**What and why**
- An indoor service robot that greets visitors and delivers meals, parcels and office goods.
- It has a digital face on a moving head, a chest screen, two arms that only gesture, and a closed delivery compartment.
- It is for operators of offices, hotels and clinics, who run the robots and repair them on site.
- Volume: 150 a year.

**Size and mass**
- At most 750 mm wide, 620 mm long and 1,450 mm high, with arms down and compartment shut.
- Turns on the spot within an 800 mm circle, arms down.
- At most 65 kg empty, so that two people can lift it.

**Deliveries**
- Two separate deliveries of 10 kg each, up to 180 x 250 x 220 mm.
- Locked in transit; staff can open it without power.
- Half a litre of spilt drink stays contained through a quick stop.

**Travel**
- 0.7 m/s on level floors.
- Fully loaded on ramps of 1 in 12, and holds there without power.
- Crosses square-edged sills of 5 mm.
- Stops from full speed within 250 mm on the level.
- Some sites have open stairs.

**Power**
- 24 V system, 75 W on average, 8 hours on a charge.
- Recharges at a dock within 4 hours while switched on.

**People**
- Visitors push and pull with 100 N on hands, head, screen and compartment doors; nothing may break.
- Chest screen of at least 16 inches, upright.
- Designed to ISO 13482, with an emergency stop.

**Service**
- A technician with hand tools changes a wheel or an arm on site.

**Maker**
- A robotics firm with its own assembly, wiring and test benches, and regular suppliers of machined, cast, moulded, formed, printed and sheet-metal parts, profiles, coatings, circuit boards and drive components.

## Design

**Six wheels on an uneven floor**

I start with weight. My first estimate is 50 kg, but the sum of the pieces comes to about 57 kg, so I size the drive for 57 + 20 = 77 kg. A ramp of 1 in 12 asks for 63 N; I take 7 degrees as the limit, which asks for 77 x 9.81 x sin 7° = 92 N.

Turning on the spot rules out a steered axle. Two 170 mm hub motors sit on the middle axle, with casters ahead and behind. The simple layout bolts all six to one rigid plate. On a 5 mm sill the front casters would then lift the axle, which is about midway, by 2.8 mm, and the drive wheels would hang in the air. So each drive wheel shares a rocker with a front caster. The pivot is 72 mm ahead of the axle and 110 mm behind the caster's stem, so the wheel takes 110/182 = 60 % of the pivot's load. Together the drive wheels bear about two fifths of the robot, or 300 N. At a friction of 0.6 that is 181 N of grip.

The rear casters set the limit on a sill. They bear about a third, some 257 N, and a 30 mm wheel radius on a 5 mm edge needs 0.66 of that: 170 N. That is nearly all the grip there is, and trailing front casters take a little of it away, so it can't be relied on. The motors' short peak of 2 x 13 / 0.085 = 306 N is enough.

The motors give 2 x 5 / 0.085 = 118 N at their rating, and 90 rpm is 0.80 m/s. Their spring-applied brakes hold 2 x 6 / 0.085 = 141 N. Free rockers would let the body nod when it brakes, so a plunger in each tail, preloaded to 43 N on a 120 mm lever, adds 5 N m. It only touches its buffer on a level floor, and so takes no grip from the wheel.

The chassis is one 3 mm steel sheet with four bends: a low well for boards and pivots between two raised wings. The 26 Ah battery stands on the rear wing and helps to keep the rear casters down.

**A cupboard in the middle**

Goods need the middle of the body. I could let the outer shells carry the torso, but then no technician could take them off. Instead, four slotted 20 x 20 aluminium posts, 596 mm long, join a steel floor deck to an aluminium roof deck, and the shells hang on bent tabs. Liner, shelf and display stay fasten in the posts' slots.

A single door would sweep about 240 mm into a corridor; two leaves reach 121 mm each. Both are sawn from one special extrusion, with hinge boss, ribs and lock eye in one section, and the same piece turned over serves the other side. A worm gearmotor turns each leaf and slips at 2.5 N m, which is 24 N at the finger pull. Solenoid bolts lock them, and a key draws the bolts without power.

Each level has a loose tray. A stop at 1.6 m/s² tilts the liquid by 0.163, so a wall 32.5 mm deep holds a wedge about 200 mm long and 215 mm wide: 0.7 litres. Ledges on the liner shed drips into the tray. Whatever still reaches the base runs off its cover through four hoses to the floor.

**Arms that people pull**

The arms carry nothing, but 100 N on a hand, 381 mm below the shoulder, makes 38 N m. Pulled sideways, a single 3 mm link 31 mm wide would see about 800 MPa. Two such links, spaced 34 mm by the elbow servo and a turned spacer, form a frame instead. The shoulder shaft's two 6002 bearings stand 75 mm apart and take 38 / 0.075 = 510 N each.

To lift an arm I allow 1 kg centred 0.25 m out: 2.5 N m. The bus servo I want at all six joints gives 2 N m, so a direct shoulder is short. A spur pair of 30 and 68 teeth brings it to 4.3 N m, and from stop to stop the servo turns 350 degrees, within one turn of its encoder. A harder pull slips the servo's clutch until steel pins in the gear meet a dowel. The elbow needs about 0.6 N m for an allowance of 0.4 kg at 0.15 m; I limit it to 1 N m because fingers can get into the crook.

The neck uses the same gear ratio around a hollow shaft, so that moulded USB plugs pass through. The collar's top is a ball about the tilt axis, and the head keeps 1.5 mm from it at every angle, too little for a finger.

**Making 150 a year**

Skirt, bumper and torso shells are large and simple, so they are vacuum formed in ABS, with walls that lean to leave the tool. Skirt and bumper are each formed as a whole tub and sawn in two. The right upper arm is the left one turned half round, and the forearm's covers are alike on both sides, so one mould for each serves both arms; these have 2.6 mm walls and 1 degree of draft. Hands differ left from right, and are printed in PA12. Brackets and decks are laser cut and bent, shafts and housings turned.

**Stopping and wiring**

The stop button, and the safety relay of the two pressure-sensitive bumper edges, each work two contacts: one makes the wheel driver brake, the other drops a latch that cuts the motion supplies. No processor lies in either loop. An edge yields only 10 mm, so the lidar must slow the robot to 0.15 m/s near anything in its way. A camera looks down at the floor ahead, and four infrared sensors back it up at stairs.

Every branch has its own fuse on the power board. One control board serves the base and an equal one the torso. Leads rise beside the liner from two plugs on the base cover; each arm's lead runs through its shaft to a coupler.

The base is built first and closed by its cover, then the frame with doors and electronics, the shoulders, the bench-built neck drive, the head, and the torso shells last. A wheel comes out downward after two screws in its axle cap, once its lead is freed at the driver behind the front skirt. One screw frees the shoulder's dome and shows the four that hold the arm.

**Where it stands against the brief**

Size: met, 656 of 750 mm wide, 548 of 620 long and about 1,305 of 1,450 high with the head tilted fully up, arms down and doors shut. Turning circle: met, 656 of 800 mm. Mass: met by estimate at 57 of 65 kg, to be weighed.

Payload: met; 100 N in the middle of the 2 mm shelf gives about 35 MPa without counting its bent edges, and its alloy yields at about 190. Parcel size: met, with 212 mm between the ledges, 298 mm of depth and about 259 mm of height above the upper tray's floor. The lower tray must be lifted 8 mm over the doorway's edge. Locking and key: met. Spill: to be tested; 0.7 litres stay in under steady braking, but sloshing is not counted and may call for higher walls.

Speed: met, 0.8 against 0.7 m/s. Ramp and holding: met, 118 N and 141 N against 63 N. Sill: not shown, since 170 N of at most 181 N leaves little or nothing; the 60 mm rear casters need larger wheels, then a trial. Stopping: 0.8² / (2 x 1.6) = 200 mm leaves 0.06 s for reaction, to be tested; a slower reaction needs a lower top speed. Stairs: to be tested; the infrared beams meet the floor 470 mm beyond the casters, and braking takes 200.

Supply: met, 24 V class. The 75 W average is to be tested. Running time: not shown; by calculation 25.2 x 26 x 0.95 / 75 = 8.3 h, as the last 5 % is kept for the brake release; a pack of 25 Ah would give 7.98 h and miss by a minute. The 4 % to spare would not cover a higher draw or aged cells; both are to be checked, and may call for a larger pack. Charging: 26 Ah / (10 - 3) A = 3.7 h, without the slower end of the charge; to be tested, and if that end takes over 17 minutes, the dock must give more current.

Pushes of 100 N: only the load on the shoulder's bearings is worked out, so the arm's whole path is to be tested, as are head, screen and doors. A steady 100 N on the head is missed, because the robot tips first. By the same sums 100 N can tip it at the top of the screen, 1.0 m up, or of the doors, 0.87 m up, and on a raised hand. Screen: met, 18.5 inches against 16. Emergency stop: met, a latching button on the back. ISO 13482: to be assessed; the lidar has no safety rating, and braking from 0.15 m/s takes 7 of an edge's 10 mm, so a safety scanner or deeper edges may be needed. Service: met for the arm; for the wheel, how one technician raises the robot is to be worked out, and the reach to its lead tested.

The weak spot is sideways stability. The wheels stand 156 to 180 mm from the middle, so a steady push of 70 to 80 N at the head, 1.25 m up, tips the empty robot. Ballast to resist 100 N would bring it to between 71 and 82 kg, over the limit. Lengthwise it is no better: the casters' stems stand 182 mm from the middle and their wheels can swivel 20 mm nearer, so 72 to 81 N tips it backward. Forward, the body first nods 4.3 degrees on its rockers; with the centre of gravity guessed at 0.5 m up, 0.38 m above the pivots, that brings the weight 29 mm forward and leaves 60 to 68 N. I have traded this for a base 450 mm wide, but a robot that can fall on a visitor must not be released: it first needs a wider and longer stance, and must pass a steady 100 N pull at the head in every direction. Whether such a stance fits the 620 mm length, the 800 mm circle and the 65 kg has to be worked out. The model does not yet have this change: it still shows the present, narrower and shorter stance.

design.py (build123d, millimetres) builds the pieces and their assembly, and ends with product, the parts list, where each made piece names the folder of its shop programs. Part 1 of 4:

FILE: design.py
"""Greeter and delivery robot: a two-wheel base on rockers, a torso with a chest display and a belly behind two doors, two arms and a pan-tilt head."""
import math
from collections import defaultdict
from contextlib import contextmanager
from functools import cache

from build123d import *


UP, DOWN, FRONT, BACK = (0, 0, 1), (0, 0, -1), (0, -1, 0), (0, 1, 0)
SIDES = {"left": 1, "right": -1}  # the robot's own, along x
ON_FLOOR, HANGING = (Align.CENTER, Align.CENTER, Align.MIN), (Align.CENTER, Align.CENTER, Align.MAX)
CLEARANCE = {2.5: 2.9, 3: 3.4, 4: 4.5, 5: 5.5, 6: 6.6, 8: 9, 10: 11}  # ISO 273, medium
PITCH = {2.5: 0.45, 3: 0.5, 4: 0.7, 5: 0.8, 6: 1, 8: 1.25, 10: 1.5}
CLINCH_HOLE = {3: 4.2, 4: 5.4}
PILOT = 2.3  # for tapping screws of 2.9
SHELL_HOLE = 5  # for M4 in formed shells, with room for the scatter of the bent tabs
END_THREAD = 14  # depth of blind M5 and M6
SEAM, LEAD_IN = 1, 0.5
PLATE, SHEET = 3, 2  # decks and links; brackets
DRAFT, SKIN, LIP, LIP_PLAY, SCREW_WELL = 1, 2.6, 2, 0.1, 6.5  # moulded covers
ROOT_R, SHUT_OFF = SKIN / 2, 4  # the radius in their inside corners; the lean of the faces on which a mould's halves meet
REBATE, INSERT_D, INSERT_L = LIP + 0.3, 4, 6

# Outside of the base
GROUND_GAP, WING_Z, SKIRT_TOP = 19, 72, 252
BUMPER_X, BUMPER_Y, BUMPER_R, BUMPER_DRAFT = 225, 264, 100, 3  # half sizes at the lower edge
SKIRT_X, SKIRT_Y, SKIRT_R, SKIRT_DRAFT = 219, 250, 95, 1.5  # the walls lean to leave their tool
BASE_WALL = 3
BUMPER_OPENING, BUMPER_TAB, WHEEL_NOTCHES, SKIRT_OPENING = (400, 458, 56), (150, 220), (420, 200, 5), (390, 430, 65)
EDGE_T, EDGE_X, EDGE_TOP, EDGE_LEAD_Z = 10, 218, 66, 50  # the black safety edge on each end of the bumper
HATCH_W, HATCH_H, HATCH_Z, HATCH_T, HATCH_GRIP = 90, 78, 179, 2.5, (7, 34)
WINDOW_W, WINDOW_H = HATCH_W - 8, HATCH_H - 8
LIGHT_W, LIGHT_H, LIGHT_BACK = 262, 8, -238
LIGHT_GAP = 1.5  # round the guide, for the scatter of the formed skirt
LIDAR_NOTCH, NOTCH_PAD = (64, 4), 26  # in the skirt's top edge

# Chassis and running gear
WELL_Z, WELL_X, WELL_Y = 30, 140, 100
WING_X, WING_Y, WING_R, WING_START = 213, 244, 89, 114
WING_TOP, WELL_TOP = WING_Z + PLATE, WELL_Z + PLATE
COVER_TOP = SKIRT_TOP - BASE_WALL
COVER_Z = COVER_TOP - PLATE
WHEEL_D, WHEEL_W, TRACK = 170, 50, 360
AXLE_Z, AXLE_D, AXLE_SEAT, AXLE_FLATS, AXLE_END = WHEEL_D / 2, 16, 16.1, 14, 108
CASTER_X, FRONT_CASTER_X, CASTER_Y, CASTER_D, CASTER_TRAIL, CASTER_STEM = 160, 156, 182, 60, 20, 20  # as far out as they can swivel inside the bumper
# Each carrier is a rocker between a drive wheel and a front caster; the body stands on the two pivots and the rear casters.
# The drive wheels bear two fifths of the weight, payload included. A sprung plunger in each rocker's tail just touches its buffer on a level floor:
# it takes no load off the wheel there, and its preload of 5 N m keeps the body from pitching forward, up to 2.8 m/s2 or a push of 105 N on the doors.
CARRIER_X, CARRIER_W, CARRIER_H, CARRIER_ENDS, CARRIER_Z = 130, 40, 60, (-199, 64), WING_Z
NOSE_X, NOSE_Y, TAIL_Z = 174, -120, 73.3  # ahead of the wheel the carrier widens outward to its caster
ARCH_Z, ARCH_ENDS, CARRIER_WINDOW = 88, (-165, -90), (72, 52)  # it bridges the front wing, and reaches its caster through a window
ROCK_Y, ROCK_Z, ROCK_RANGE, ROCK_PLAY = -72, 116, (-4.3, 7.2), 0.5  # the caster rises 8 and falls 14; the carrier's sides are milled
PIN_D, PIN_SEAT, PIN_HEAD, BUSH_D, BUSH_L, BUSH_FLANGE, WASHER = 18, 14, (25, 2.2), 20, 17, 1, (18, 6.4, 1.6)
PIVOT_POST, PIVOT_SCREW_Y, PIVOT_SCREW_HOLE = (25, 40), 13, 6.4  # ISO 273, fine: the screws keep the wheels parallel
BUFFER_AT, BUFFER_D, BUFFER_H, ARCH_STOP_Y = (124, 48), 30, 30, -145
TAPPET_BORE, TAPPET_PLAY, TAPPET_HEAD, TAPPET_STEM, TAPPET_TRAVEL, TAPPET_THREAD = 20, 0.3, 19, 12, 11, 18  # the plunger
SPRING_D, SPRING_WIRE, SPRING_COILS, SPRING_FREE, SPRING_L = 18, 1.8, 7, 50, 38  # 3.6 N/mm, 43 N as fitted; more would rob the drive wheels of grip on a sill
NOTCH_W, NOTCH_TOP, CAP_SCREW_Y, CAP_T = 54, AXLE_Z - AXLE_FLATS / 2 + 0.5, 17, 6  # the cap bears on the axle alone; its screws take 4 N m
WELL_NOTCH = (36, 60)  # under each cap: a wheel is changed from below
STANDOFF_X, STANDOFF_Y, STANDOFF_D = 186, 128, 16
PILLARS, PILLAR_D, PILLAR_H = [(156, -68), (-156, -68), (156, 185), (-156, 185)], 20, 30
BATTERY, BATTERY_Y, PAD_T, PAD_GAP = (194, 90, 130), 151, 4, 3  # on the rear wing, where it holds the rear casters down
STRAP_W, STRAP_SCREWS, STRAP_LIP = 60, (114, 18), (120, 20)
LIDAR_Y, LIDAR_Z, LIDAR_D, LIDAR_HOLES, LIDAR_SCREWS = -175, 230, 60, 20, (54, 16)
END_Y, END_W, END_SCREWS = -224, 84, [(-28, -206), (28, -206)]
SWITCH_Z, RELEASE_Z, JACK_Z, MAGNET_AT, DOCK_SCREW_AT = 196, 179, 162, (28, 160), (32, 184)
CONTACT_L, CONTACT_W, CONTACT_T, CONTACT_ZS, CONTACT_SCREW_X, CONTACT_SINK = 66, 12, 3, (154, 171), 22, 6.8
CONTACT_SLEEVE, TERMINAL_WASHER = (5, 3.2, 4), (7, 3.2, 0.5)  # the sleeve stands proud of the dock block, so that a ring terminal is clamped on metal alone
SONAR_D, SONAR_L, SONAR_X, SONAR_Z = 16, 16, 16, 199
LIDAR_HOLE, DRAIN_AT, DRAIN_D, DRAIN_L = 66, (178, 100), 12, 170  # what is spilt on the cover runs to the floor through the wheel bays
EDGE_RELAY, EDGE_RELAY_AT, EDGE_RELAY_HOLES = (70, 36, 26), (-80, 48), [(40, 0), (-40, 0)]
BUMPER_SCREWS, LIGHT_SCREWS = [(55, -227), (-55, -227), (206, -140), (-206, -140)], [(139, -225), (-139, -225)]
SKIRT_TAB_Y, SKIRT_TAB_ZS = 20, (160, 222)
DRIVER, DRIVER_Y, DRIVER_HOLES, TERMINALS = (126, 72, 32), -148, (70, 26), 22
BOARD_T, BOARD_R, BOARD_LIFT = 1.6, 3, 10
POWER_BOARD, POWER_HOLES, POWER_AT = (150, 90), [(x, y) for x in (-70, 0, 70) for y in (-40, 40)], (0, -44)
CONTROL_BOARD, CONTROL_HOLES, CONTROL_AT = (110, 70), [(x, y) for x in (-50, 50) for y in (-30, 30)], (0, 45)
POWER_SOCKETS = ({"battery": (-44, 36), "link": (36, 38), "stop": (54, 38), "edges": (67, 22), "release": (14, 38), "brakes": (-18, 38)}
                 | {"wheels": (-50, -33), "motion": (-27, -33), "dock": (-12, -33), "socket": (14, -33), "switch": (28, -33), "board": (42, -33), "logic": (56, -33)})
CONTROL_SOCKETS = ({"supply": (-37, 27), "CAN 1": (-22, 27), "CAN 2": (-10, 27), "out 1": (10, 27), "out 2": (33, 27), "link": (42, -14), "edge 1": (-47, -14), "edge 2": (-37, -14)}
                   | {f"bus {k + 1}": (14.4 * (k - 2.5), -28) for k in range(6)})
STRIP, STRIP_Y, STRIP_Z, STRIP_LEAD_X, LED, LED_PITCH = (250, 5, 0.5), LIGHT_BACK + 4, WING_TOP + 3.8, 85, (3.5, 2.8, 1.5), 10
LIGHT_EAR, LIGHT_CARRIER_T, FLOOR_LIGHT_Y, FLOOR_LIGHT_HOLE, EDGE_LEAD_HOLE = 16, 1.2, -215, (74, -205), (-74, -205)
TRUNK_X, TRUNK_Y, GROMMET_D, PANEL_HOLE = 160, 142, 22, 22.3  # the hole of a 22 mm control or connector, IEC 60947-5-1
SOCKET_BACK, PLUG_TOP, PLUG_HOLE = 21, 50, 34

# Outside of the torso
TORSO_Z, TORSO_TOP, TORSO_X, TORSO_TAPER = 268, 1060, 214, 0.023
TORSO_FRONT, TORSO_LEAN = -242, 4
TORSO_BACK, TORSO_SEAM, TORSO_FLAT, TORSO_DRAFT = 238, -30, 137, 3
WALL = 2.5
CHEST_Z, CHEST_TOP, CHEST_EDGE, CHEST_R, CHEST_WALL, TAPE = 322, 1025, -120, 48, 2, 0.1
DISPLAY_Z, GLASS_W, GLASS_H, PICTURE_W, PICTURE_H, DISPLAY_DEPTH = 796, 262, 436, 230, 410, 32
FLOOR_CAMERA_Y, FLOOR_CAMERA_Z, FLOOR_CAMERA_DIP, CAMERA_FOOT_SCREWS = -215, 392, 35, [(40, -180), (-40, -180)]
PANE_Z, PANE_W, PANE_H, PANE_T, PANE_LEDGE = 372, 136, 60, 2, 6  # black, and flush in the black panel
CAP_TOP, SCOOP_X, SCOOP_Y, SCOOP_SLOPE = 1088.5, 112, -78, 10

# Frame, belly and back
FLOOR_Z = COVER_TOP + PILLAR_H
FLOOR_TOP = FLOOR_Z + PLATE
POST, POST_L, POST_X, POST_Y = 20, 596, 155, 100
ROOF_Z = FLOOR_TOP + POST_L
ROOF_TOP, TOP_Z = ROOF_Z + PLATE, 1035
TAB_YS, TAB_W, TAB_RISE = (-75, 85), 24, 20
LINER_T, LINER_FRONT, LINER_BACK, LINER_ROWS = 1.2, -118, 205, (-215, 0, 215)
BELLY_Z = FLOOR_TOP + POST_L / 2
SHELF_Z, SHELF_ENDS = BELLY_Z + 14, (-115, 194)
TRAY_X, TRAY_H, TRAY_WALL, TRAY_R, TRAY_DRAFT = 112, 35, 2.5, 8, 5  # the open doors leave 229 between their bosses
LEDGE_GUIDE, LEDGE_TOP, LEDGE_LIP = (111, 10), 57, (106, 48)  # from the tray's underside; under the lip it can be lifted over the sill
# Four stair sensors under the floor deck look out through the lidar's slot, and stay above its plane at 260.
# Their beams meet the floor outside the wheels' tracks, 470 or more beyond the casters
STAIR_AT, STAIR_DIP, STAIR_TOE, STAIR_SENSOR = (100, 224, 268.5), 30, 15, (20, 9, 6)
STAIR_BRACKET, STAIR_SCREW_AT, STAIR_LEAD_HOLE = (24, 23, 1.2), (6, 16), (-178, 165)
DOOR_X, DOOR_R, DOOR_Z, DOOR_H, DOOR_GAP, DOOR_SKIN, DOORWAY_X = 122, 20, 292, 582, 2, 2.2, 145
DOOR_Y, DOOR_BOSS, DOOR_CORE, DOOR_PIN, DOOR_SOCKET, DOOR_SET = TORSO_BACK - DOOR_R, 15, 5.5, 6, 18, 8
DOOR_RIB, DOOR_PULL, FOOT_D, FOOT_H = 10, (16, 9, 6), 10, 3  # the pull: from the free edge, height, return
EYE_AT, EYE_D, EYE_BORE, BOLT_D, BOLT_REACH, BOLT_STROKE, LOCK_HOLES = (-60, 5), 12, 8, 6, 13, 9, [(15, 0), (-15, 0)]
LOCK_H, KEY_Z, KEY_D = 60, ROOF_TOP + 50, 13  # each lock's key cylinder ends flush with the back
STAY_Z, STAY_H, STAY_Y, STAY_SLANT, STAY_FEET = 618, 40, -203, 42, 100
DOOR_BUSH_D, ROOF_BUSH_D, DOOR_MOTOR_HOLES = 12, 8, [(22, -8), (-22, -8)]
VENT_Y, VENT_Z, VENT_PITCH, VENT_L, VENT_W, VENT_STEP, VENT_ROWS = 226, 992, 78, 56, 4, 10, 6
FAN_HOLES, SPEAKER_HOLES, STOP_Z, STOP_TONGUE, STOP_WINDOW = 25, 30, 922, 60, 44  # the stop button is sunk into the back, 19 short of the bumper's edge
COMPUTER, COMPUTER_Y, COMPUTER_HOLES, BODY_BOARD = (132, 100, 48), -50, (72, 35), (0, 62)
CONVERTERS = {"Converter": ((-48, 150), (58, 58, 22), [(34, 0), (-34, 0)]), "Motion converter": ((52, 145), (74, 74, 32), [(42, 0), (-42, 0)])}  # place, size, holes
TOP_SCREWS, TOP_CABLE_HOLE = (128, 70), (0, 125)

# Servo and spur pair, shared by shoulders, elbows and head
SERVO_W, SERVO_DEPTH, SERVO_NOSE, SERVO_TAIL, SERVO_SIDE_HOLES = 29, 34, 12.5, 34.5, 7
SERVO_HOLES, HUB_D, HUB_L, HUB_CIRCLE = [(11, 9), (-11, 9), (11, -31), (-11, -31)], 20, 9, 13
TAIL_HOLES, HUB_SEAT = SERVO_HOLES[2:], 22  # every hub that bears a load runs in a plain bush in the plate, which spares the servo's own bearings
MODULE, PINION_TEETH, GEAR_TEETH, BACKLASH = 1, 30, 68, 0.08  # from stop to stop of a shoulder its servo turns 350 degrees, within one turn of its encoder
CENTRES, RATIO = MODULE * (PINION_TEETH + GEAR_TEETH) / 2, GEAR_TEETH / PINION_TEETH
PINION_W, PINION_SEAT, PINION_BORE = 11, 1.5, 6
GEAR_NOSE, GEAR_W, GEAR_L, SET_Z, SET_ANGLES, FLAT_DEPTH, FLAT_W = 8, 7, 26, -21, (180, 270), 1, 8
HEXAGON, HEXAGON_PLAY, CLIP_SEAT, CLIP_GROOVE, CLIP_T = 13, 0.05, 12, (11.5, 1.1), 1  # the shoulder's gear sits on a hexagon, behind a circlip DIN 471
# End stops: two pins in each gear meet a dowel that stands opposite the pinion; the dowel also locates the housing on its plate
STOP_D, STOP_SEAT, STOP_R, STOP_PIN_L, DOWEL_L, DOWEL_OUT = 6, 5.98, 27, 12, 18, 7.5
SHOULDER_DOWEL_R, SHOULDER_PINS, NECK_DOWEL_R, NECK_PINS = 27, {"left": (135, 315), "right": (45, 225)}, 29, (120, 240)
YOKE_DROP, YOKE_W, YOKE_SCREW_X, YOKE_HOLE, YOKE_EYE = 40, 21, 19.5, 20, 30
LUG_W, LUG_Z, ELBOW_PIN_Z = 7, 18, 17.5  # a lug on each leg of the yoke meets a pin in the arm link when the elbow is straight
YOKE_X = SERVO_DEPTH / 2 + HUB_L

# Arms
SHOULDER_X, SHOULDER_Z, UPPER_ARM, FOREARM = 283, 955, 198, 123
DRUM_D, DRUM_X, BALL_R, BALL_CUT, BALL_NECK = 115, 239, 45, -34, 32.5
BALL_MOUTH = 53  # the ball's hollow runs out in a short bore, which leaves no feather edge
KNUCKLE_R, KNUCKLE_W, KNUCKLE_TOP = 30, 50, 46
SLEEVE_EDGE, SLEEVE_SLANT, SLEEVE_SCREWS = -169, 18, (-75, -125)
# Sections: z, x from and to, y from and to; x points outward
SLEEVE = [(z, -x, x, -y, y) for z, x, y in [(-33, 30, 30), (-50, 33.5, 35), (-80, 36, 38), (-130, 35.5, 37), (-185, 33, 35)]]
GAUNTLET = [(z, -x, x, -y, y) for z, x, y in [(20, 41.5, 39), (-25, 36, 36), (-65, 31, 32), (-FOREARM - 2, 27, 28)]]
HORN_TOP, HAND_WALL = 15, 1.5
PALM = [(0, -27, 27, -28, 28), (-20, -26, 26, -33, 31), (-45, -18, 23, -40, 37), (-68, -6, 21, -43, 41), (-84, 1, 20, -41, 39)]
FINGERS = [(-29, 66), (-9.5, 74), (9.5, 69), (28, 54)]  # y, length
THUMB = [(0, -28, -42), (1, -46, -74), (-9, -52, -106)]
BRACKET_X, HOUSING_L, HOUSING_D, HOUSING_FLANGE, HOUSING_SPIGOT = 142, 84, 46, 64, 40
HOUSING_CIRCLE, DRUM_CIRCLE, SHAFT_CIRCLE, SHAFT_FLANGE, SHAFT_BORE, LINK_W, LINK_END = 52, 39, 27, 6, 9, 31, 36
SHAFT_HEAD, SPACER_BORE, SPACER_DEPTH, SPACER_WINDOW, CLAMP_R, CLAMP_Y = 35, 14, 24, 12, 29.5, 20
SHOULDER_BEARING, NECK_BEARING = (15, 32, 9), (30, 42, 7)  # 6002 and 6806
COUPLER_L = 40
SHAFT_PLAY, SEAT_GRIP = 0.02, 0.01  # the shafts slide into their bearings, and out again; only the outer rings are pressed
LINK_X = -SERVO_DEPTH / 2 - PLATE
SHAFT_L = SHOULDER_X + LINK_X - BRACKET_X

# Neck and head
PAN, TILT = -6, -7
TILT_Z, NECK_D, COLLAR_BALL, COLLAR_RIM, COLLAR_LAND = 1175, 90, 66, -11, 64.5
COLLAR_GAP, COLLAR_FLOOR = 1.5, 36  # the head keeps this gap to the ball at every tilt, too small for a finger
NECK_L = CAP_TOP - WALL - TOP_Z
NECK_HOUSING_D, NECK_SPIGOT, NECK_CIRCLE, NECK_BORE = 70, 46, 61, 18
NECK_TOP = TILT_Z - YOKE_DROP - PLATE - TOP_Z
CHIN_X, CHIN_Z, TEMPLE_X, TEMPLE_Z, CROWN_X, CROWN_Z = 99, -34, 123, 76, 88, 112
FACE_Y, NAPE_Y, VISOR_T, VISOR_INSET = -105, 100, 2, 15
EAR_Z, EAR_L, EAR_H, EAR_T, EAR_RING = 20, 148, 86, 2, 54
EYES_Z, EYES_HOLES, CAMERA_Z, CAMERA_HOLES, MICROPHONE_X, FACE_BOSS = 24, (72, 30), 79, 50, 33, 8
CAMERA, FACE_PLATE = (90, 22, 22), 2
HEAD_LINK_Y, HEAD_LINK_X, HEAD_LINK_ZS = 87, 38, (19, 56)
HEAD_SCREW_AT, HEAD_WELL = (86, 39), 8.5


def tan(degrees):
    return math.tan(math.radians(degrees))


def polar(radius, degrees):
    return Vector(radius * math.cos(math.radians(degrees)), radius * math.sin(math.radians(degrees)))


def at(x, y, z=0, out=UP, across=None):
    """A place whose z axis points out of the work."""
    return Location(Plane((x, y, z), x_dir=across, z_dir=out))


def corners(x, y):
    return [(x, y), (-x, y), (-x, -y), (x, -y)]


def both_ends(points):
    return points + [(-x, -y) for x, y in points]


def circle_of(diameter):
    return [tuple(polar(diameter / 2, 45 + 90 * k))[:2] for k in range(4)]


def on(points, z=0, out=UP, frame=Location()):
    return [frame * at(x, y, z, out) for x, y in points]


def behind(places, t):
    """The same holes from the far side of a plate."""
    return [place * at(0, 0, -t, DOWN) for place in places]


def drill(places, d, depth):
    with Locations(*places):
        Cylinder(d / 2, depth, align=HANGING, mode=Mode.SUBTRACT)


def through(places, d, reach=8):
    drill([place * Pos(0, 0, reach) for place in places], d, 2 * reach)


def tap(places, d, depth):
    """Blind threads, drilled three pitches deeper."""
    drill(places, d, depth)
    drill(places, d - PITCH[d], depth + 3 * PITCH[d])


def turned_profile(start, outside, inside=()):
    """(r, z) round a turned piece from its steps (diameter, up to z), with a lead-in on every outer corner."""
    def steps(rows):
        return [(d / 2, z) for (d, end), begin in zip(rows, [start] + [row[1] for row in rows]) for z in (begin, end)]
    points, out = steps(outside) + steps(inside or [(0, outside[-1][1])])[::-1], []
    for before, corner, after in zip(points[-1:] + points, points, points[1:] + points[:1]):
        a, b = (Vector(corner) - Vector(before)).normalized(), (Vector(after) - Vector(corner)).normalized()
        outer = a.cross(b).Z > 0 and corner[0] > 0
        out += [tuple(Vector(corner) + way * LEAD_IN)[:2] for way in (-a, b)] if outer else [corner]
    return out


def spin(profile):
    with BuildSketch(Plane.XZ) as section:
        Polygon(*profile, align=None)
    revolve(section.sketch, Axis.Z)


def folded(points, t):
    """The section of a sheet that lies to the left of a line through the points, bent at an inside radius of t."""
    near = [Vector(p) for p in points]
    lefts = [Vector(UP).cross((b - a).normalized()) for a, b in zip(near, near[1:])]
    far = [p + (a + b) * (t / (1 + a.dot(b))) for p, a, b in zip(near, lefts[:1] + lefts, lefts + lefts[-1:])]
    with BuildSketch() as section:
        Polygon(*near, *far[::-1], align=None)
        for p, q, a, b in zip(near[1:], far[1:], lefts, lefts[1:]):
            inner, outer = (q, p) if a.cross(b).Z > 0 else (p, q)
            fillet(section.vertices().sort_by_distance(inner)[0], t)
            fillet(section.vertices().sort_by_distance(outer)[0], 2 * t)
    return section.sketch


def flange(face, z, width, beyond, t=PLATE, root=16):
    """Bends a flange from a level plate whose face inside the bend lies at z. face: a place on the flange's outside."""
    point, normal = face.position, face.z_axis.direction
    up, out = Vector(0, 0, math.copysign(1, point.Z - z)), Vector(normal.X, normal.Y, 0).normalized()
    lean, height = math.degrees(math.asin(normal.dot(up))), abs(point.Z - z)
    corner, tip = Vector((height + t) * tan(lean), -t), Vector(0, height) + polar(beyond, 90 + lean)
    plane = Plane((point.X, point.Y, z), x_dir=out, z_dir=out.cross(up))
    with BuildPart() as tab:
        extrude(plane * folded([corner - Vector(root + 2 * t, 0), corner, tip], t), width / 2, both=True)
        fillet(tab.edges().filter_by(lambda edge: abs(edge.length - t) < 0.01).sort_by(Axis((0, 0, 0), up))[-2:], 3)
    add(tab.part)


def spur_teeth(teeth):
    """Involute teeth of 20 degrees, the first on +x."""
    pitch_r = MODULE * teeth / 2
    base_r, root_r, tip_r = pitch_r * math.cos(math.radians(20)), pitch_r - 1.25 * MODULE, pitch_r + MODULE

    def half_angle(r):
        roll = math.acos(min(base_r / r, 1))
        return math.degrees((math.pi * MODULE - BACKLASH) / 4 / pitch_r + tan(20) - math.radians(20) - math.tan(roll) + roll)

    edges, step = [], 360 / teeth
    for k in range(teeth):
        rise, fall = ([polar(r, k * step + side * half_angle(r)) for r in (root_r, pitch_r, tip_r)] for side in (-1, 1))
        edges += [Edge.make_three_point_arc(*rise), Edge.make_line(rise[2], fall[2]), Edge.make_three_point_arc(*fall[::-1]),
                  Edge.make_line(fall[0], polar(root_r, (k + 1) * step - half_angle(root_r)))]
    return Face(Wire(edges))


# ---------------------------------------------------------------- Formed shells

@cache
def tub(x, y, r, draft, z0, z1, edge, inset, below=0):
    """A drafted tub, upside down, with a round top edge; inset gives its inside, which runs on below the rim."""
    with BuildPart() as body:
        for z in (z0 - below, z1 - inset):
            less = inset + (z - z0) * tan(draft)
            with BuildSketch(Plane.XY.offset(z)):
                RectangleRounded(2 * (x - less), 2 * (y - less), r - less)
        loft(ruled=True)
        fillet(body.edges().group_by(Axis.Z)[-1], edge - inset)
    return body.part


def skirt_body(inset=0, below=0):
    return tub(SKIRT_X, SKIRT_Y, SKIRT_R, SKIRT_DRAFT, WING_Z + SEAM, SKIRT_TOP, 7, inset, below)


def bumper_body(inset=0, below=0):
    return tub(BUMPER_X, BUMPER_Y, BUMPER_R, BUMPER_DRAFT, GROUND_GAP, WING_Z, 6, inset, below)


def skirt_front(z):
    return at(0, -SKIRT_Y + (z - WING_Z - SEAM) * tan(SKIRT_DRAFT), z, (0, -1, tan(SKIRT_DRAFT)), (1, 0, 0))


def skirt_side(side, y, z, inset=0):
    return at(side * (SKIRT_X - (z - WING_Z - SEAM) * tan(SKIRT_DRAFT)), y, z, (side, 0, tan(SKIRT_DRAFT))) * Pos(0, 0, -inset)


def skirt_screws(y=-SKIRT_TAB_Y, inset=0):
    return [skirt_side(side, y, z, inset) for side in (1, -1) for z in SKIRT_TAB_ZS]


def skirt_windows():
    """Seen from the front: the hatch's window, and the notch for the light guide."""
    with BuildSketch() as windows:
        with Locations((0, HATCH_Z)):
            RectangleRounded(WINDOW_W, WINDOW_H, 6)
        with Locations((0, WING_TOP + LIGHT_H + LIGHT_GAP)):
            RectangleRounded(LIGHT_W + 2 * LIGHT_GAP, 24, 2.5, align=(Align.CENTER, Align.MAX))
    return windows.sketch


def make_skirt_half():
    with BuildPart() as skirt:
        add(skirt_body())
        add(skirt_body(BASE_WALL, 5), mode=Mode.SUBTRACT)
        split(bisect_by=Plane.XZ.offset(SEAM / 2))
        with BuildSketch(Plane.XY.offset(COVER_Z)):
            RectangleRounded(*SKIRT_OPENING)
        extrude(amount=10, mode=Mode.SUBTRACT)
        extrude(Plane.XZ.offset(SKIRT_Y - 20) * skirt_windows(), 30, mode=Mode.SUBTRACT)
        with Locations((0, -SKIRT_Y, SKIRT_TOP)):
            Box(LIDAR_NOTCH[0], SKIRT_Y, 2 * LIDAR_NOTCH[1], mode=Mode.SUBTRACT)
        through(skirt_screws(), SHELL_HOLE, 5)
    return skirt.part


def bumper_opening():
    with BuildSketch() as opening:
        RectangleRounded(*BUMPER_OPENING)
        RectangleRounded(*WHEEL_NOTCHES)
        with GridLocations(0, 2 * (BUMPER_TAB[1] + 10), 1, 2):  # for the screws between the casters
            RectangleRounded(BUMPER_TAB[0], 20, 4, mode=Mode.SUBTRACT)
        sharp = corners(BUMPER_OPENING[0] / 2, WHEEL_NOTCHES[1] / 2) + corners(BUMPER_TAB[0] / 2, BUMPER_OPENING[1] / 2)
        fillet([opening.vertices().sort_by_distance(corner)[0] for corner in sharp], 3)
    return opening.sketch


EDGE_LEAD = at(EDGE_LEAD_HOLE[0], (EDGE_LEAD_Z - GROUND_GAP) * tan(BUMPER_DRAFT) - BUMPER_Y, EDGE_LEAD_Z, FRONT)


def make_bumper_half():
    with BuildPart() as bumper:
        add(bumper_body())
        add(bumper_body(BASE_WALL, 5), mode=Mode.SUBTRACT)
        split(bisect_by=Plane.XZ.offset(SEAM / 2))
        extrude(Plane.XY.offset(WING_Z - 5) * bumper_opening(), 10, mode=Mode.SUBTRACT)
        through(on(BUMPER_SCREWS, WING_Z) + [EDGE_LEAD], SHELL_HOLE, 5)
    return bumper.part


def torso_x(z):
    return TORSO_X - (z - TORSO_Z) * TORSO_TAPER


def torso_front(z):
    return TORSO_FRONT + (z - TORSO_Z) * tan(TORSO_LEAN)


def torso_edges(z, inset, end, past=0):
    """The plan of the front (end -1) or back (1): a flat, a tight and a wide arc, and a drafted side that runs past the seam."""
    depth = TORSO_SEAM - torso_front(z) if end < 0 else TORSO_BACK - TORSO_SEAM
    side, blend = polar(1, TORSO_DRAFT), polar(1, 35)
    r = ((torso_x(z) - TORSO_FLAT) * side.X - depth * side.Y) / (3 - side.Y - 2 * side.dot(blend))
    tight = Vector(TORSO_FLAT, depth - r)
    arcs = [[tight + polar(r - inset, a) for a in (90, 60, 35)], [tight - blend * 2 * r + polar(3 * r - inset, a) for a in (35, 20, TORSO_DRAFT)]]
    rim = Vector(torso_x(z) - inset / side.X + past * tan(TORSO_DRAFT), -past)

    def placed(point, mirror):
        return Vector(mirror * point.X, TORSO_SEAM + end * point.Y, z)

    edges = [Edge.make_line(placed(arcs[0][0], -1), placed(arcs[0][0], 1))]
    for mirror in (1, -1):
        edges += [Edge.make_three_point_arc(*(placed(p, mirror) for p in arc)) for arc in arcs]
        edges.append(Edge.make_line(placed(arcs[1][2], mirror), placed(rim, mirror)))
    return edges, Edge.make_line(placed(rim, 1), placed(rim, -1))


def torso_plan(z, inset):
    return Face(Wire(torso_edges(z, inset, -1)[0] + torso_edges(z, inset, 1)[0]))


@cache
def torso_half(end, inset, z0, z1, past):
    with BuildPart() as half:
        loft([Face(Wire([*edges, rim])) for edges, rim in (torso_edges(z, inset, end, past) for z in (z0, z1))], ruled=True)
    return half.part


def torso_side(side, y, z, inset=0):
    """A place on the flat of a shell's side."""
    lean = math.copysign(tan(TORSO_DRAFT), y - TORSO_SEAM)
    return at(side * (torso_x(z) - (y - TORSO_SEAM) * lean), y, z, (side, lean, TORSO_TAPER)) * Pos(0, 0, -inset)


TAB_ZS = (FLOOR_TOP + TAB_RISE, ROOF_Z - TAB_RISE, TOP_Z - TAB_RISE)
DISPLAY = at(0, torso_front(DISPLAY_Z) - TAPE - CHEST_WALL, DISPLAY_Z, (0, -1, tan(TORSO_LEAN)), (1, 0, 0))


def shell_screws(y):
    return [torso_side(side, y, z) for side in (1, -1) for z in TAB_ZS]


def display_window(margin):
    with BuildSketch() as window:
        with Locations((0, DISPLAY_Z)):
            RectangleRounded(GLASS_W + 2 * margin, GLASS_H + 2 * margin, 5 + margin)
    return window.sketch


def pane_window(margin):
    with BuildSketch() as window:
        with Locations((0, PANE_Z)):
            RectangleRounded(PANE_W + 2 * margin, PANE_H + 2 * margin, 10 + margin)
    return window.sketch


def make_front_shell():
    with BuildPart() as shell:
        add(torso_half(-1, 0, TORSO_Z, TORSO_TOP, -SEAM / 2))
        add(torso_half(-1, WALL, TORSO_Z - 5, TORSO_TOP + 5, 5), mode=Mode.SUBTRACT)
        for window in (display_window(2 * SEAM), pane_window(-PANE_LEDGE)):
            extrude(Plane.XZ * window, -TORSO_FRONT + 5, mode=Mode.SUBTRACT)
        through(shell_screws(TAB_YS[0]), SHELL_HOLE)
    return shell.part


def chest_outline():
    """Seen from the front; the round lower corners run out through the sides."""
    with BuildSketch() as outline:
        with Locations((0, CHEST_Z)):
            Rectangle(2 * (TORSO_X + 1), CHEST_TOP - CHEST_Z, align=(Align.CENTER, Align.MIN))
        fillet(outline.vertices().group_by(Axis.Y)[0], CHEST_R)
    return outline.sketch


def make_chest_panel():
    with BuildPart() as panel:
        add(torso_half(-1, -TAPE - CHEST_WALL, CHEST_Z - 5, CHEST_TOP + 5, 0))
        add(torso_half(-1, -TAPE, CHEST_Z - 10, CHEST_TOP + 10, 5), mode=Mode.SUBTRACT)
        extrude(Plane.XZ.offset(-CHEST_EDGE) * chest_outline(), -TORSO_FRONT, mode=Mode.INTERSECT)
        for window in (display_window(SEAM), pane_window(SEAM / 2)):
            extrude(Plane.XZ * window, -TORSO_FRONT + 5, mode=Mode.SUBTRACT)
    return panel.part


def rear_windows():
    """Seen from behind: doorway, stop button, key cylinders, and slots for fan and speakers."""
    with BuildSketch() as windows:
        with Locations((0, DOOR_Z + DOOR_H / 2)):
            RectangleRounded(2 * DOORWAY_X, DOOR_H + 2 * DOOR_GAP, 3)
        with Locations((0, STOP_Z)):
            Circle(STOP_WINDOW / 2)
        with Locations(*both_sides((DOOR_X + EYE_AT[0], KEY_Z))):
            Circle(KEY_D / 2 + SEAM)
        with Locations((0, VENT_Z)):
            with GridLocations(VENT_PITCH, VENT_STEP, 3, VENT_ROWS):
                SlotOverall(VENT_L, VENT_W)
    return windows.sketch


SHOULDER_NOTCH = HOUSING_D + 6


def make_rear_shell():
    with BuildPart() as shell:
        add(torso_half(1, 0, TORSO_Z, TORSO_TOP, -SEAM / 2))
        add(torso_half(1, WALL, TORSO_Z - 5, TORSO_TOP + 5, 5), mode=Mode.SUBTRACT)
        extrude(Plane.XZ.offset(-TORSO_BACK - 5) * rear_windows(), 20, mode=Mode.SUBTRACT)
        with Locations((0, SHOULDER_NOTCH / 2, SHOULDER_Z)):  # under the drums
            Box(2 * TORSO_X, 80, SHOULDER_NOTCH, align=(Align.CENTER, Align.MAX, Align.CENTER), mode=Mode.SUBTRACT)
        through(shell_screws(TAB_YS[1]), SHELL_HOLE)
    return shell.part


@cache
def cap_body(inset=0, below=0):
    """The lid, with a slope at the front between two raised corners."""
    rim, top = TORSO_TOP + SEAM, CAP_TOP - inset
    with BuildPart() as body:
        loft([torso_plan(z, inset + 1 + (z - rim) * tan(4)) for z in (rim - below, top)], ruled=True)
        fillet(body.edges().group_by(Axis.Z)[-1], 6 - inset)
        with BuildSketch(Plane((0, SCOOP_Y, CAP_TOP), x_dir=(1, 0, 0), z_dir=(0, -1, -tan(SCOOP_SLOPE)))) as valley:
            floor = SCOOP_X + inset * tan(15)
            Polygon((-floor, -inset), (floor, -inset), (floor + 70, 70 * tan(30) - inset), (-floor - 70, 70 * tan(30) - inset), align=None)
            fillet(valley.vertices().group_by(Axis.Y)[0], 30 + inset)
        extrude(amount=130, both=True, mode=Mode.SUBTRACT)
        fillet(body.edges(Select.NEW), 4 - inset)
    return body.part


CAP_HOLE = 52  # it lifts off over the neck's flange


def make_top_cap():
    with BuildPart() as cap:
        add(cap_body())
        add(cap_body(WALL, 5), mode=Mode.SUBTRACT)
        through([at(0, 0, CAP_TOP)], CAP_HOLE)
        through(on(circle_of(NECK_CIRCLE), CAP_TOP), CLEARANCE[3])
    return cap.part


@cache
def tray_body(inset=0, above=0):
    with BuildPart() as body:
        for z in (inset, TRAY_H + above):
            less = inset + (TRAY_H - z) * tan(TRAY_DRAFT)
            with BuildSketch(Plane.XY.offset(z)):
                with Locations((0, sum(SHELF_ENDS) / 2)):
                    RectangleRounded(2 * (TRAY_X - less), SHELF_ENDS[1] - SHELF_ENDS[0] - 2 * less, 2 * TRAY_R - less)
        loft(ruled=True)
        fillet(body.edges().group_by(Axis.Z)[0], TRAY_R - inset)
    return body.part


def make_tray():
    """It keeps 0.7 litres of a spill through a quick stop, and comes out level through the doorway to be washed."""
    with BuildPart() as tray:
        add(tray_body())
        add(tray_body(TRAY_WALL, 5), mode=Mode.SUBTRACT)
    return tray.part


# ---------------------------------------------------------------- Moulded covers

def limb(rows, inset=0):
    """A smooth body through oval sections."""
    with BuildPart() as body:
        for z, x0, x1, y0, y1 in rows:
            with BuildSketch(Plane.XY.offset(z)):
                with Locations(((x0 + x1) / 2, (y0 + y1) / 2)):
                    Ellipse((x1 - x0) / 2 - inset, (y1 - y0) / 2 - inset)
        loft()
    return body.part


def posts(places, d, length, mode=Mode.ADD):
    """Drafted bosses or wells that start at d and widen along z."""
    with Locations(*places):
        Cone(d / 2, d / 2 + length * tan(DRAFT), length, align=ON_FLOOR, mode=mode)


def drawn(outline, way, depth=120, draft=DRAFT):
    """What an outline in the parting plane leaves on one side of it, with draft."""
    with BuildPart() as prism:
        face = outline.faces()[0]
        extrude(face if face.normal_at().dot(Vector(way)) > 0 else -face, depth, taper=draft)
    return prism.part


def clamshell(body, outline, way, lip, inside=None, rooms=None):
    """One half of a hollow cover whose skin is body(inset); rooms: its hollow, if a floor divides it. The halves meet in a step: one has the lip, the other its rebate."""
    way = Vector(way)
    with BuildPart() as half:
        add(body(0))
        add(rooms or body(SKIN), mode=Mode.SUBTRACT)
        with BuildPart(mode=Mode.INTERSECT):
            if lip:
                add(drawn(outline, -way, LIP, 0))
                add(body(SKIN / 2 + LIP_PLAY), mode=Mode.INTERSECT)
                if rooms:
                    add(body(SKIN), mode=Mode.SUBTRACT)
            add(drawn(outline, way))
        if inside:
            with BuildPart():
                add(inside)
                add(body(0.75 * SKIN), mode=Mode.INTERSECT)
        if not lip:
            with BuildPart(mode=Mode.SUBTRACT):
                add(body(SKIN / 2))
                add(body(SKIN + 2 * LIP_PLAY), mode=Mode.SUBTRACT)
                add(drawn(outline, way, REBATE, 0), mode=Mode.INTERSECT)
    return half.part


DRUM_RIM = torso_x(SHOULDER_Z - DRUM_D / 2) + 0.5 - BRACKET_X


def drum_body(inset):
    """About z, which points outward from the bracket's inner face; its rim clears the shells, and a well in its face lies on the housing."""
    face, floor, well = DRUM_X - BRACKET_X - inset, HOUSING_L + WALL - inset, 25 + inset
    corner = (DRUM_D / 2 - inset - (face - DRUM_RIM) * tan(2), face)
    with BuildPart() as body:
        with BuildSketch(Plane.XZ) as section:
            Polygon((0, DRUM_RIM), (DRUM_D / 2 - inset, DRUM_RIM), corner, (well + (face - floor) * tan(3), face), (well, floor), (0, floor), align=None)
            fillet(section.vertices().sort_by_distance(corner)[0], 11 - inset)
            fillet(section.vertices().sort_by_distance((well, face))[0], 3.5 - inset)
        revolve(axis=Axis.Z)
    return body.part


def make_shoulder_drum():
    with BuildPart() as drum:
        add(drum_body(0))
        add(drum_body(WALL), mode=Mode.SUBTRACT)
        through([at(0, 0, HOUSING_L)], 24)
        through(on(circle_of(DRUM_CIRCLE), HOUSING_L), CLEARANCE[3])
    return drum.part


INWARD, OUTWARD = (-1, 0, 0), (1, 0, 0)  # on the left arm
BALL_FLOOR = LINK_X - SHAFT_FLANGE


def shaft_screws(x):
    return [at(x, y, z, OUTWARD) for y, z in circle_of(SHAFT_CIRCLE)]


def ball_screws(x):
    return [at(x, side * SHAFT_CIRCLE / 2, 0, INWARD) for side in (1, -1)]


def ball_body(inset):
    with BuildPart() as body:
        Sphere(BALL_R - inset, rotation=(0, 90, 0))
    return body.part


def ball_outline():
    """Cut off below, where the arm leaves it."""
    with BuildSketch(Plane.YZ) as outline:
        with Locations((0, BALL_CUT)):
            Rectangle(3 * BALL_R, 2 * BALL_R, align=(Align.CENTER, Align.MIN))
    return outline.sketch


def ball_mouth():
    with BuildPart() as mouth:
        with Locations((0, 0, BALL_CUT)):
            Cylinder(BALL_MOUTH / 2, 2 * SKIN, rotation=(0, 0, 180))
        split(bisect_by=Plane.YZ.offset(BALL_FLOOR), keep=Keep.TOP)
    return mouth.part


def dome_screw(lift):
    return [at(SERVO_DEPTH / 2 + lift, 0, 0, OUTWARD)]


def make_shoulder_dome():
    """One screw frees it, and shows the four that hold the arm."""
    with BuildPart() as dome:
        add(clamshell(ball_body, ball_outline(), OUTWARD, True))
        with BuildPart():  # a well that bears on the arm's spacer
            posts(dome_screw(0), SCREW_WELL + 3, 30)
            add(ball_body(SKIN / 2), mode=Mode.INTERSECT)
        posts(dome_screw(SKIN), SCREW_WELL, 30, Mode.SUBTRACT)
        through(dome_screw(0), CLEARANCE[3])
        add(ball_mouth(), mode=Mode.SUBTRACT)
    return dome.part


def make_shoulder_cup():
    """The inner half of the ball, with its neck, and a floor that lies on the shaft's flange."""
    neck = at(DRUM_X + SEAM - SHOULDER_X, 0, 0, OUTWARD)
    length = BALL_FLOOR - SKIN - neck.position.X
    with BuildPart() as cup:
        add(clamshell(ball_body, ball_outline(), INWARD, False))
        posts([neck], 2 * BALL_NECK, length)
        with BuildPart():
            with Locations(at(BALL_FLOOR, 0, 0, OUTWARD)):
                Cylinder(BALL_R, SKIN, align=HANGING)
            add(ball_body(SKIN / 2), mode=Mode.INTERSECT)
            add(drawn(ball_outline(), INWARD), mode=Mode.INTERSECT)
        posts([at(BALL_FLOOR - SKIN, 0, 0, INWARD)], 2 * (BALL_NECK - SKIN), 2 * length, Mode.SUBTRACT)
        roots = cup.edges().filter_by(GeomType.CIRCLE).filter_by_position(Axis.X, neck.position.X + 1, BALL_FLOOR + 1)
        fillet(roots.filter_by(lambda edge: edge.radius > BALL_NECK - 2 * SKIN and abs(edge.normal().X) > 0.9), ROOT_R)  # where ball, neck and floor meet
        through([at(BALL_FLOOR, 0, 0, INWARD)], 19.6, 4)
        through(ball_screws(BALL_FLOOR), CLEARANCE[3], 4)
        add(ball_mouth(), mode=Mode.SUBTRACT)
    return cup.part


def sleeve_screws(x):
    return [at(x, 0, z, INWARD) for z in SLEEVE_SCREWS]


@cache
def sleeve_body(inset):
    with BuildPart() as body:
        add(limb(SLEEVE, inset))
        with BuildPart():  # the raised plate outside
            add(limb([(z, x0 + 8, x1 + 4, y0 - 1, y1 + 1) for z, x0, x1, y0, y1 in SLEEVE], inset))
            with BuildSketch(Plane.YZ.offset(10)):
                with Locations((0, -85)):
                    RectangleRounded(50 - 2 * inset, 94 - 2 * inset, 17 - inset)
            extrude(amount=40, taper=5, mode=Mode.INTERSECT)
        if inset in (0, SKIN):  # the plate's step is rounded on both faces of the wall
            flanks = body.faces().filter_by(lambda face: face.bounding_box().min.X > 0 and face.area < 1000)
            fillet(flanks.edges().filter_by(GeomType.BSPLINE), ROOT_R)
    return body.part


SLEEVE_END = Plane((0, 0, SLEEVE_EDGE), z_dir=(tan(SLEEVE_SLANT), 0, 1))


def sleeve_outline():
    with BuildSketch(Plane.YZ) as outline:
        with Locations((0, BALL_CUT - SEAM)):
            Rectangle(100, UPPER_ARM, align=(Align.CENTER, Align.MAX))
    return outline.sketch


def make_outer_sleeve():
    with BuildPart() as sleeve:
        add(clamshell(sleeve_body, sleeve_outline(), OUTWARD, True))
        split(bisect_by=SLEEVE_END)
    return sleeve.part


def make_inner_sleeve():
    with BuildPart() as sleeve:
        add(clamshell(sleeve_body, sleeve_outline(), INWARD, False))
        split(bisect_by=SLEEVE_END)
        with BuildPart():  # wells that bear on the link
            posts(sleeve_screws(LINK_X), SCREW_WELL + 3, 30)
            add(limb(SLEEVE, SKIN / 2), mode=Mode.INTERSECT)
        posts(sleeve_screws(LINK_X - SKIN), SCREW_WELL, 30, Mode.SUBTRACT)
        through(sleeve_screws(LINK_X), CLEARANCE[3])
    return sleeve.part


def knuckle_body(inset):
    """The half behind the elbow's axis; its inside runs on past the top."""
    r, top = KNUCKLE_R - inset, KNUCKLE_TOP + 5 * (inset >= SKIN)
    with BuildPart() as body:
        with BuildSketch(Plane.XZ):
            with BuildLine():
                RadiusArc((r, 0), (0, -r), r)
                Polyline((0, -r), (0, top), (r, top), (r, 0))
            make_face()
        revolve(axis=Axis.Z, revolution_arc=180)
        with BuildSketch(Plane.XZ) as outline:
            with Locations((0, top)):
                Rectangle(KNUCKLE_W - 2 * inset, 2 * top, align=(Align.CENTER, Align.MAX))
        add(drawn(outline.sketch, BACK), mode=Mode.INTERSECT)
        split(bisect_by=Plane((0, 0, top - 0.1), z_dir=(0, tan(SHUT_OFF), 1)), keep=Keep.BOTTOM)  # inside the sleeve
    return body.part


def knuckle_screws(y):
    return [at(side * SERVO_SIDE_HOLES, y, -SERVO_HOLES[2][1], BACK) for side in (1, -1)]


def hub_slot():
    with BuildPart() as slot:
        with BuildSketch(Plane.YZ):
            SlotCenterPoint((0, KNUCKLE_TOP), (0, 0), HUB_SEAT + 1)
        extrude(amount=KNUCKLE_W, both=True)
    return slot.part


def make_knuckle_half():
    with BuildPart() as knuckle:
        add(knuckle_body(0))
        add(knuckle_body(SKIN), mode=Mode.SUBTRACT)
        with BuildPart():  # wells that bear on the servo's side
            posts(knuckle_screws(SERVO_W / 2), SCREW_WELL + 3, 30)
            add(knuckle_body(SKIN / 2), mode=Mode.INTERSECT)
        posts(knuckle_screws(SERVO_W / 2 + SKIN), SCREW_WELL, 30, Mode.SUBTRACT)
        through(knuckle_screws(SERVO_W / 2), CLEARANCE[2.5], 4)
        add(hub_slot(), mode=Mode.SUBTRACT)
    return knuckle.part


WRIST_SCREW = at(0, 28.5, -FOREARM + 8, BACK)
FOREARM_FLOOR, FLOOR_RISE, WRIST_Z = 2.2, CLAMP_Y * tan(DRAFT / 2), 0.7 - FOREARM  # the wrist's seam has room for the stub of the gate
CLAMP_ZS = (-YOKE_DROP - PLATE, -YOKE_DROP - 2 * (PLATE + FLOOR_RISE) - FOREARM_FLOOR)  # the undersides of the two plates
WRIST_SPIGOT = (PALM[0][2] - SKIN - 0.3, PALM[0][4] - SKIN - 0.3)


@cache
def forearm_body(inset):
    """A gauntlet, scooped at the front and the back so that two horns stand beside the elbow."""
    with BuildPart() as body:
        add(limb(GAUNTLET, inset))
        split(bisect_by=Plane((0, -13.5, 0), z_dir=(0, 1, -tan(15))).offset(inset))
        split(bisect_by=Plane((0, 18, 0), z_dir=(0, -1, -tan(28))).offset(inset))
    return body.part


def forearm_outline():
    """Seen from the front, with the notch for knuckle and yoke."""
    with BuildSketch(Plane.XZ) as outline:
        with Locations((0, WRIST_Z)):
            Rectangle(100, HORN_TOP - WRIST_Z, align=(Align.CENTER, Align.MIN))
        Rectangle(2 * YOKE_X + 12, 2 * HORN_TOP, align=(Align.CENTER, Align.MIN), mode=Mode.SUBTRACT)
        RectangleRounded(KNUCKLE_W + 2, 2 * KNUCKLE_R + 3, 18, mode=Mode.SUBTRACT)
    return outline.sketch


@cache
def forearm_rooms(way):
    """The hollows above and below the floor that two plates clamp under the yoke, with round corners."""
    middle, reach = CLAMP_ZS[0] - FLOOR_RISE - FOREARM_FLOOR / 2, 50
    with BuildPart() as rooms:
        add(forearm_body(SKIN))
        with BuildSketch(Plane.YZ):  # the floor thickens toward the wall by its draft
            Polygon(*[(y, middle + side * (FOREARM_FLOOR / 2 + y * way[1] * tan(DRAFT / 2))) for y, side in corners(reach, 1)], align=None)
        extrude(amount=reach, both=True, mode=Mode.SUBTRACT)
        flats = rooms.faces().filter_by(GeomType.PLANE).filter_by_position(Axis.Z, WRIST_Z, HORN_TOP)
        fillet(flats.edges().filter_by_position(Axis.Z, WRIST_Z, HORN_TOP), ROOT_R)
    return rooms.part


def forearm_half(way, lip):
    with BuildPart() as half:
        add(clamshell(forearm_body, forearm_outline(), way, lip, rooms=forearm_rooms(way)))
        through(on([(YOKE_SCREW_X, 0), (-YOKE_SCREW_X, 0)], CLAMP_ZS[0]), CLEARANCE[3], 6)
    return half.part


def make_forearm_front():
    return forearm_half(FRONT, True)

def make_forearm_back():
    with BuildPart() as half:
        add(forearm_half(BACK, False))
        with Locations(WRIST_SCREW):  # the screw draws the hand's spigot against this boss
            Cylinder(4, WRIST_SCREW.position.Y - WRIST_SPIGOT[1], align=HANGING)
        drill([WRIST_SCREW * Pos(0, 0, 3)], 8, 3)
        through([WRIST_SCREW], 3.2, 5)
    return half.part


def collar_web(z):
    """All that lies under the collar's floor at z, and under the cone that joins it to the foot of the ball."""
    with BuildPart() as web:
        with Locations((0, 0, z)):
            Cone(COLLAR_FLOOR + 80, COLLAR_FLOOR, 60, align=HANGING)
    return web.part


def collar_bowl(inset):
    """What the collar holds above its floor."""
    with BuildPart() as bowl:
        Sphere(COLLAR_BALL - inset)
        add(collar_web(-YOKE_DROP - WALL + inset), mode=Mode.SUBTRACT)
    return bowl.part


def make_neck_collar():
    """About the tilt axis' middle: a tube whose top swells to a ball inside the head."""
    foot, floor = CAP_TOP + 1.5 - TILT_Z, -YOKE_DROP - PLATE
    with BuildPart() as collar:
        Sphere(COLLAR_BALL)
        Cylinder(COLLAR_LAND, 2 * COLLAR_BALL, mode=Mode.INTERSECT)
        posts([at(0, 0, foot)], NECK_D - 1, -foot)
        split(bisect_by=Plane.XY.offset(COLLAR_RIM), keep=Keep.BOTTOM)
        add(collar_bowl(WALL), mode=Mode.SUBTRACT)
        with BuildPart(mode=Mode.SUBTRACT):
            posts([at(0, 0, floor, DOWN)], NECK_D - 6, floor - foot)
            add(collar_web(floor), mode=Mode.INTERSECT)
        fillet(collar.edges().filter_by(GeomType.CIRCLE).filter_by_position(Axis.Z, foot + 1, floor - 1), ROOT_R)  # where ball, tube and floor meet
        through([at(0, 0, floor)], YOKE_HOLE + 2, 4)
        through(on([(YOKE_SCREW_X, 0), (-YOKE_SCREW_X, 0)], floor), CLEARANCE[4], 4)
    return collar.part


def head_section(inset):
    """The head seen from the front: wide at the temples, narrow at the chin."""
    points = [Vector(side * x, z) for side, way in ((1, 1), (-1, -1)) for x, z in [(CHIN_X, CHIN_Z), (TEMPLE_X, TEMPLE_Z), (CROWN_X, CROWN_Z)][::way]]
    lefts = [Vector(UP).cross((b - a).normalized()) for a, b in zip(points, points[1:] + points[:1])]
    points = [p + (a + b) * (inset / (1 + a.dot(b))) for p, a, b in zip(points, lefts[-1:] + lefts, lefts)]
    with BuildSketch() as section:
        Polygon(*points, align=None)
        for point, r in zip(points, (10, 26, 50, 50, 26, 10)):
            fillet(section.vertices().sort_by_distance(point)[0], max(r - inset, 3))
    return section.sketch


FACE_ROUND, NAPE_ROUND, FACE_WALL = (22, 11.5), (24, 19), 4.3


@cache
def head_body(end, inset):
    """From just past the seam at y = 0 to the face (end -1) or the nape (1); its edge is rounded by (along, across)."""
    depth, rounding, wall = (-FACE_Y, FACE_ROUND, FACE_WALL) if end < 0 else (NAPE_Y, NAPE_ROUND, SKIN)
    along, across, start = rounding[0] - inset * wall / SKIN, rounding[1] - inset, depth - rounding[0]
    sections = [Plane.XZ.offset(-end * (start + along * polar(1, a).Y / polar(1, 80).Y)) * head_section(inset + start * tan(DRAFT) + across - polar(across, a).X) for a in (0, 20, 40, 60, 80)]
    with BuildPart() as half:
        loft([Plane.XZ.offset(5 * end) * head_section(inset - 5 * tan(DRAFT)), sections[0]], ruled=True)
        loft(sections)
    return half.part


def neck_way(end):
    """A ball round the collar's; in the back half it runs out straight toward the lip, so that the mould shuts at a lean."""
    r = COLLAR_BALL + COLLAR_GAP
    tangent = polar(r, SHUT_OFF)
    past = tangent + polar(10, SHUT_OFF - 90)
    with BuildPart() as way:
        if end < 0:
            Sphere(r)
        else:
            with BuildSketch():
                with BuildLine():
                    ThreePointArc(tangent, polar(r, 45), (0, r))
                    Polyline((0, r), (0, past.Y), past, tangent)
                make_face()
            revolve(axis=Axis.Y)
        split(bisect_by=Plane.XY.offset(CHIN_Z + 8), keep=Keep.BOTTOM)
    return way.part


def head_screws(y, way):
    return [at(side * HEAD_SCREW_AT[0], y, HEAD_SCREW_AT[1], way) for side in (1, -1)]


def head_shell(end, floor, hole):
    """What the two halves share: the skin with its step, the way for the neck, and two tubes that meet for the screws."""
    way = (0, end, 0)
    with BuildPart() as tubes:
        posts(head_screws(0, way), HEAD_WELL + 3, 110)
    with BuildPart() as shell:
        add(clamshell(lambda inset: head_body(end, inset), Plane.XZ * head_section(-10), way, end > 0, tubes.part))
        add(neck_way(end), mode=Mode.SUBTRACT)
        posts(head_screws(end * floor, way), HEAD_WELL, 110, Mode.SUBTRACT)
        through(head_screws(0, way), hole)
    return shell.part


FACE_IN = FACE_Y + FACE_WALL
FACE = at(0, FACE_IN + FACE_BOSS, 0, BACK, (-1, 0, 0))  # the tops of the bosses, seen from behind
EYES_SCREWS = on(corners(*EYES_HOLES), frame=FACE * Pos(0, EYES_Z))
CAMERA_SCREWS = on([(CAMERA_HOLES, CAMERA_Z), (-CAMERA_HOLES, CAMERA_Z)], frame=FACE)


def head_link_screws(y):
    return [at(side * HEAD_LINK_X, y, z, FRONT) for side in (1, -1) for z in HEAD_LINK_ZS]


def make_head_front():
    with BuildPart() as head:
        add(head_shell(-1, INSERT_L, INSERT_D))
        extrude(Plane.XZ.offset(-FACE_Y - VISOR_T) * head_section(VISOR_INSET - 0.3), 5, mode=Mode.SUBTRACT)
        with BuildSketch(Plane.XZ.offset(-FACE_IN - 1)):  # windows behind the visor
            with Locations((0, EYES_Z)):
                RectangleRounded(124, 68, 3)
            with Locations((0, CAMERA_Z)):
                SlotOverall(78, 16)
        extrude(amount=8, mode=Mode.SUBTRACT)
        posts(behind(EYES_SCREWS + CAMERA_SCREWS, 0), 6, FACE_BOSS + 1)
        drill(EYES_SCREWS + CAMERA_SCREWS, PILOT, FACE_BOSS + 0.5)
    return head.part


def make_head_back():
    with BuildPart() as head:
        add(head_shell(1, SKIN, CLEARANCE[3]))
        posts(behind(head_link_screws(HEAD_LINK_Y), 0), 2 * INSERT_D, NAPE_Y - 1 - HEAD_LINK_Y)  # for the links
        drill(head_link_screws(HEAD_LINK_Y), INSERT_D, NAPE_Y - SKIN - HEAD_LINK_Y)
    return head.part


EAR_LEAN = (TEMPLE_X - CHIN_X) / (TEMPLE_Z - CHIN_Z)
EARS = [at(side * (CHIN_X + (EAR_Z - CHIN_Z) * EAR_LEAN), 0, EAR_Z, (side, 0, -EAR_LEAN), (0, side, 0)) for side in (1, -1)]
EAR_FOOT = -EAR_L / 2 * tan(DRAFT)


def head_ridge():
    """The side of the head under an ear panel: it falls away from the seam by its draft."""
    with BuildPart() as ridge:
        with BuildSketch(Plane.XZ):
            Polygon((-EAR_L, 2 * EAR_FOOT), (EAR_L, 2 * EAR_FOOT), (0, 0), align=None)
        extrude(amount=EAR_H, both=True)
    return ridge.part


def make_ear_panel():
    with BuildPart() as panel:
        with BuildSketch(Plane.XY.offset(EAR_FOOT)):
            RectangleRounded(EAR_L, EAR_H, 10)
        extrude(amount=EAR_T - EAR_FOOT, taper=DRAFT)
        chamfer(panel.faces().sort_by(Axis.Z)[-1].edges(), 0.8)
        with BuildSketch(Plane.XY.offset(EAR_T)):
            Circle(EAR_RING / 2)
            Circle(EAR_RING / 2 - 4, mode=Mode.SUBTRACT)
        extrude(amount=1.2)
        add(head_ridge(), mode=Mode.SUBTRACT)
    return panel.part


# ---------------------------------------------------------------- Printed pieces, and the panes

def hand_skin(inset):
    """From the wrist down, the palm toward -x and the thumb to the front."""
    digits = [(THUMB, 11.5)] + [([(10.5, y, -79), (12.5, y, -80 - 0.42 * length), (11, y, -80 - 0.73 * length), (7, y, -80 - 0.97 * length)], 8.5) for y, length in FINGERS]
    with BuildPart() as skin:
        add(limb([(z + inset * ((k == len(PALM) - 1) - (k == 0)), *row) for k, (z, *row) in enumerate(PALM)], inset))
        with BuildSketch(Plane.XY.offset(-4)):  # the spigot in the wrist
            Ellipse(WRIST_SPIGOT[0] - inset, WRIST_SPIGOT[1] - inset)
        extrude(amount=18 + inset)
        for joints, r in digits:
            for k, joint in enumerate(joints):
                with Locations(joint):
                    Sphere(r - inset - 0.8 * k + 0.4, rotation=(90, 0, 0))
            for k, (a, b) in enumerate(zip(joints, joints[1:])):
                with Locations(at(*a, Vector(b) - Vector(a))):
                    Cone(r - inset - 0.8 * k, r - inset - 0.8 * (k + 1), math.dist(a, b), align=ON_FLOOR)
    return skin.part


@cache
def hand_body():
    with BuildPart() as hand:
        add(hand_skin(0))
        add(hand_skin(HAND_WALL), mode=Mode.SUBTRACT)
        with Locations(Pos(0, -SKIN - 1.8, FOREARM) * WRIST_SCREW):
            Cylinder(3.5, 8, align=HANGING)
        drill([Pos(0, 0, FOREARM) * WRIST_SCREW], PILOT, 16)
    return hand.part


def make_left_hand():
    return hand_body()


def make_right_hand():
    with BuildPart() as hand:
        add(hand_body())
        mirror(about=Plane.YZ, mode=Mode.REPLACE)
    return hand.part


def make_visor():
    with BuildPart() as visor:
        extrude(head_section(VISOR_INSET), VISOR_T, dir=UP)
        through(on([(MICROPHONE_X, CAMERA_Z), (-MICROPHONE_X, CAMERA_Z)]), 2)  # for the microphones
    return visor.part


def make_camera_pane():
    """Black to the eye, clear to the camera's infrared."""
    with BuildPart() as pane:
        extrude(Pos(0, -PANE_Z) * pane_window(0), PANE_T)
    return pane.part


def magnet_seats(y):
    return [at(side * MAGNET_AT[0], y, MAGNET_AT[1], BACK) for side in (1, -1)]


def make_hatch():
    face = Plane(skirt_front(HATCH_Z)).offset(0.2)
    with BuildPart() as hatch:
        with BuildSketch(face):
            RectangleRounded(HATCH_W, HATCH_H, 9)
        extrude(amount=HATCH_T)
        fillet(hatch.faces().sort_by(Axis.Y)[0].edges(), 1.5)
        with BuildSketch(face):  # a rim in the window
            RectangleRounded(WINDOW_W - 1, WINDOW_H - 1, 5.5)
            RectangleRounded(WINDOW_W - 5, WINDOW_H - 5, 3.5, mode=Mode.SUBTRACT)
        extrude(amount=-5)
        with Locations(*magnet_seats(END_Y - 0.3)):
            Cylinder(7, END_Y - skirt_front(MAGNET_AT[1]).position.Y + 1, align=HANGING)
        drill(magnet_seats(END_Y), 10.3, 3)
        with BuildSketch(face):  # a notch for a fingertip
            with Locations((-HATCH_W / 2, 0)):
                RectangleRounded(2 * HATCH_GRIP[0], HATCH_GRIP[1], 3)
        extrude(amount=6, both=True, mode=Mode.SUBTRACT)
    return hatch.part


DOCK_FACE, CONTACT_POCKET = -SKIRT_Y + 1, 1.5


def contact_screws(y):
    return [at(side * CONTACT_SCREW_X, y, z, FRONT) for z in CONTACT_ZS for side in (1, -1)]


def terminal_screws(y):
    """One screw of each contact takes its lead; the other holds the contact down."""
    return contact_screws(y)[1:3]


def dock_screws(y):
    return [at(side * DOCK_SCREW_AT[0], y, DOCK_SCREW_AT[1], BACK) for side in (1, -1)]
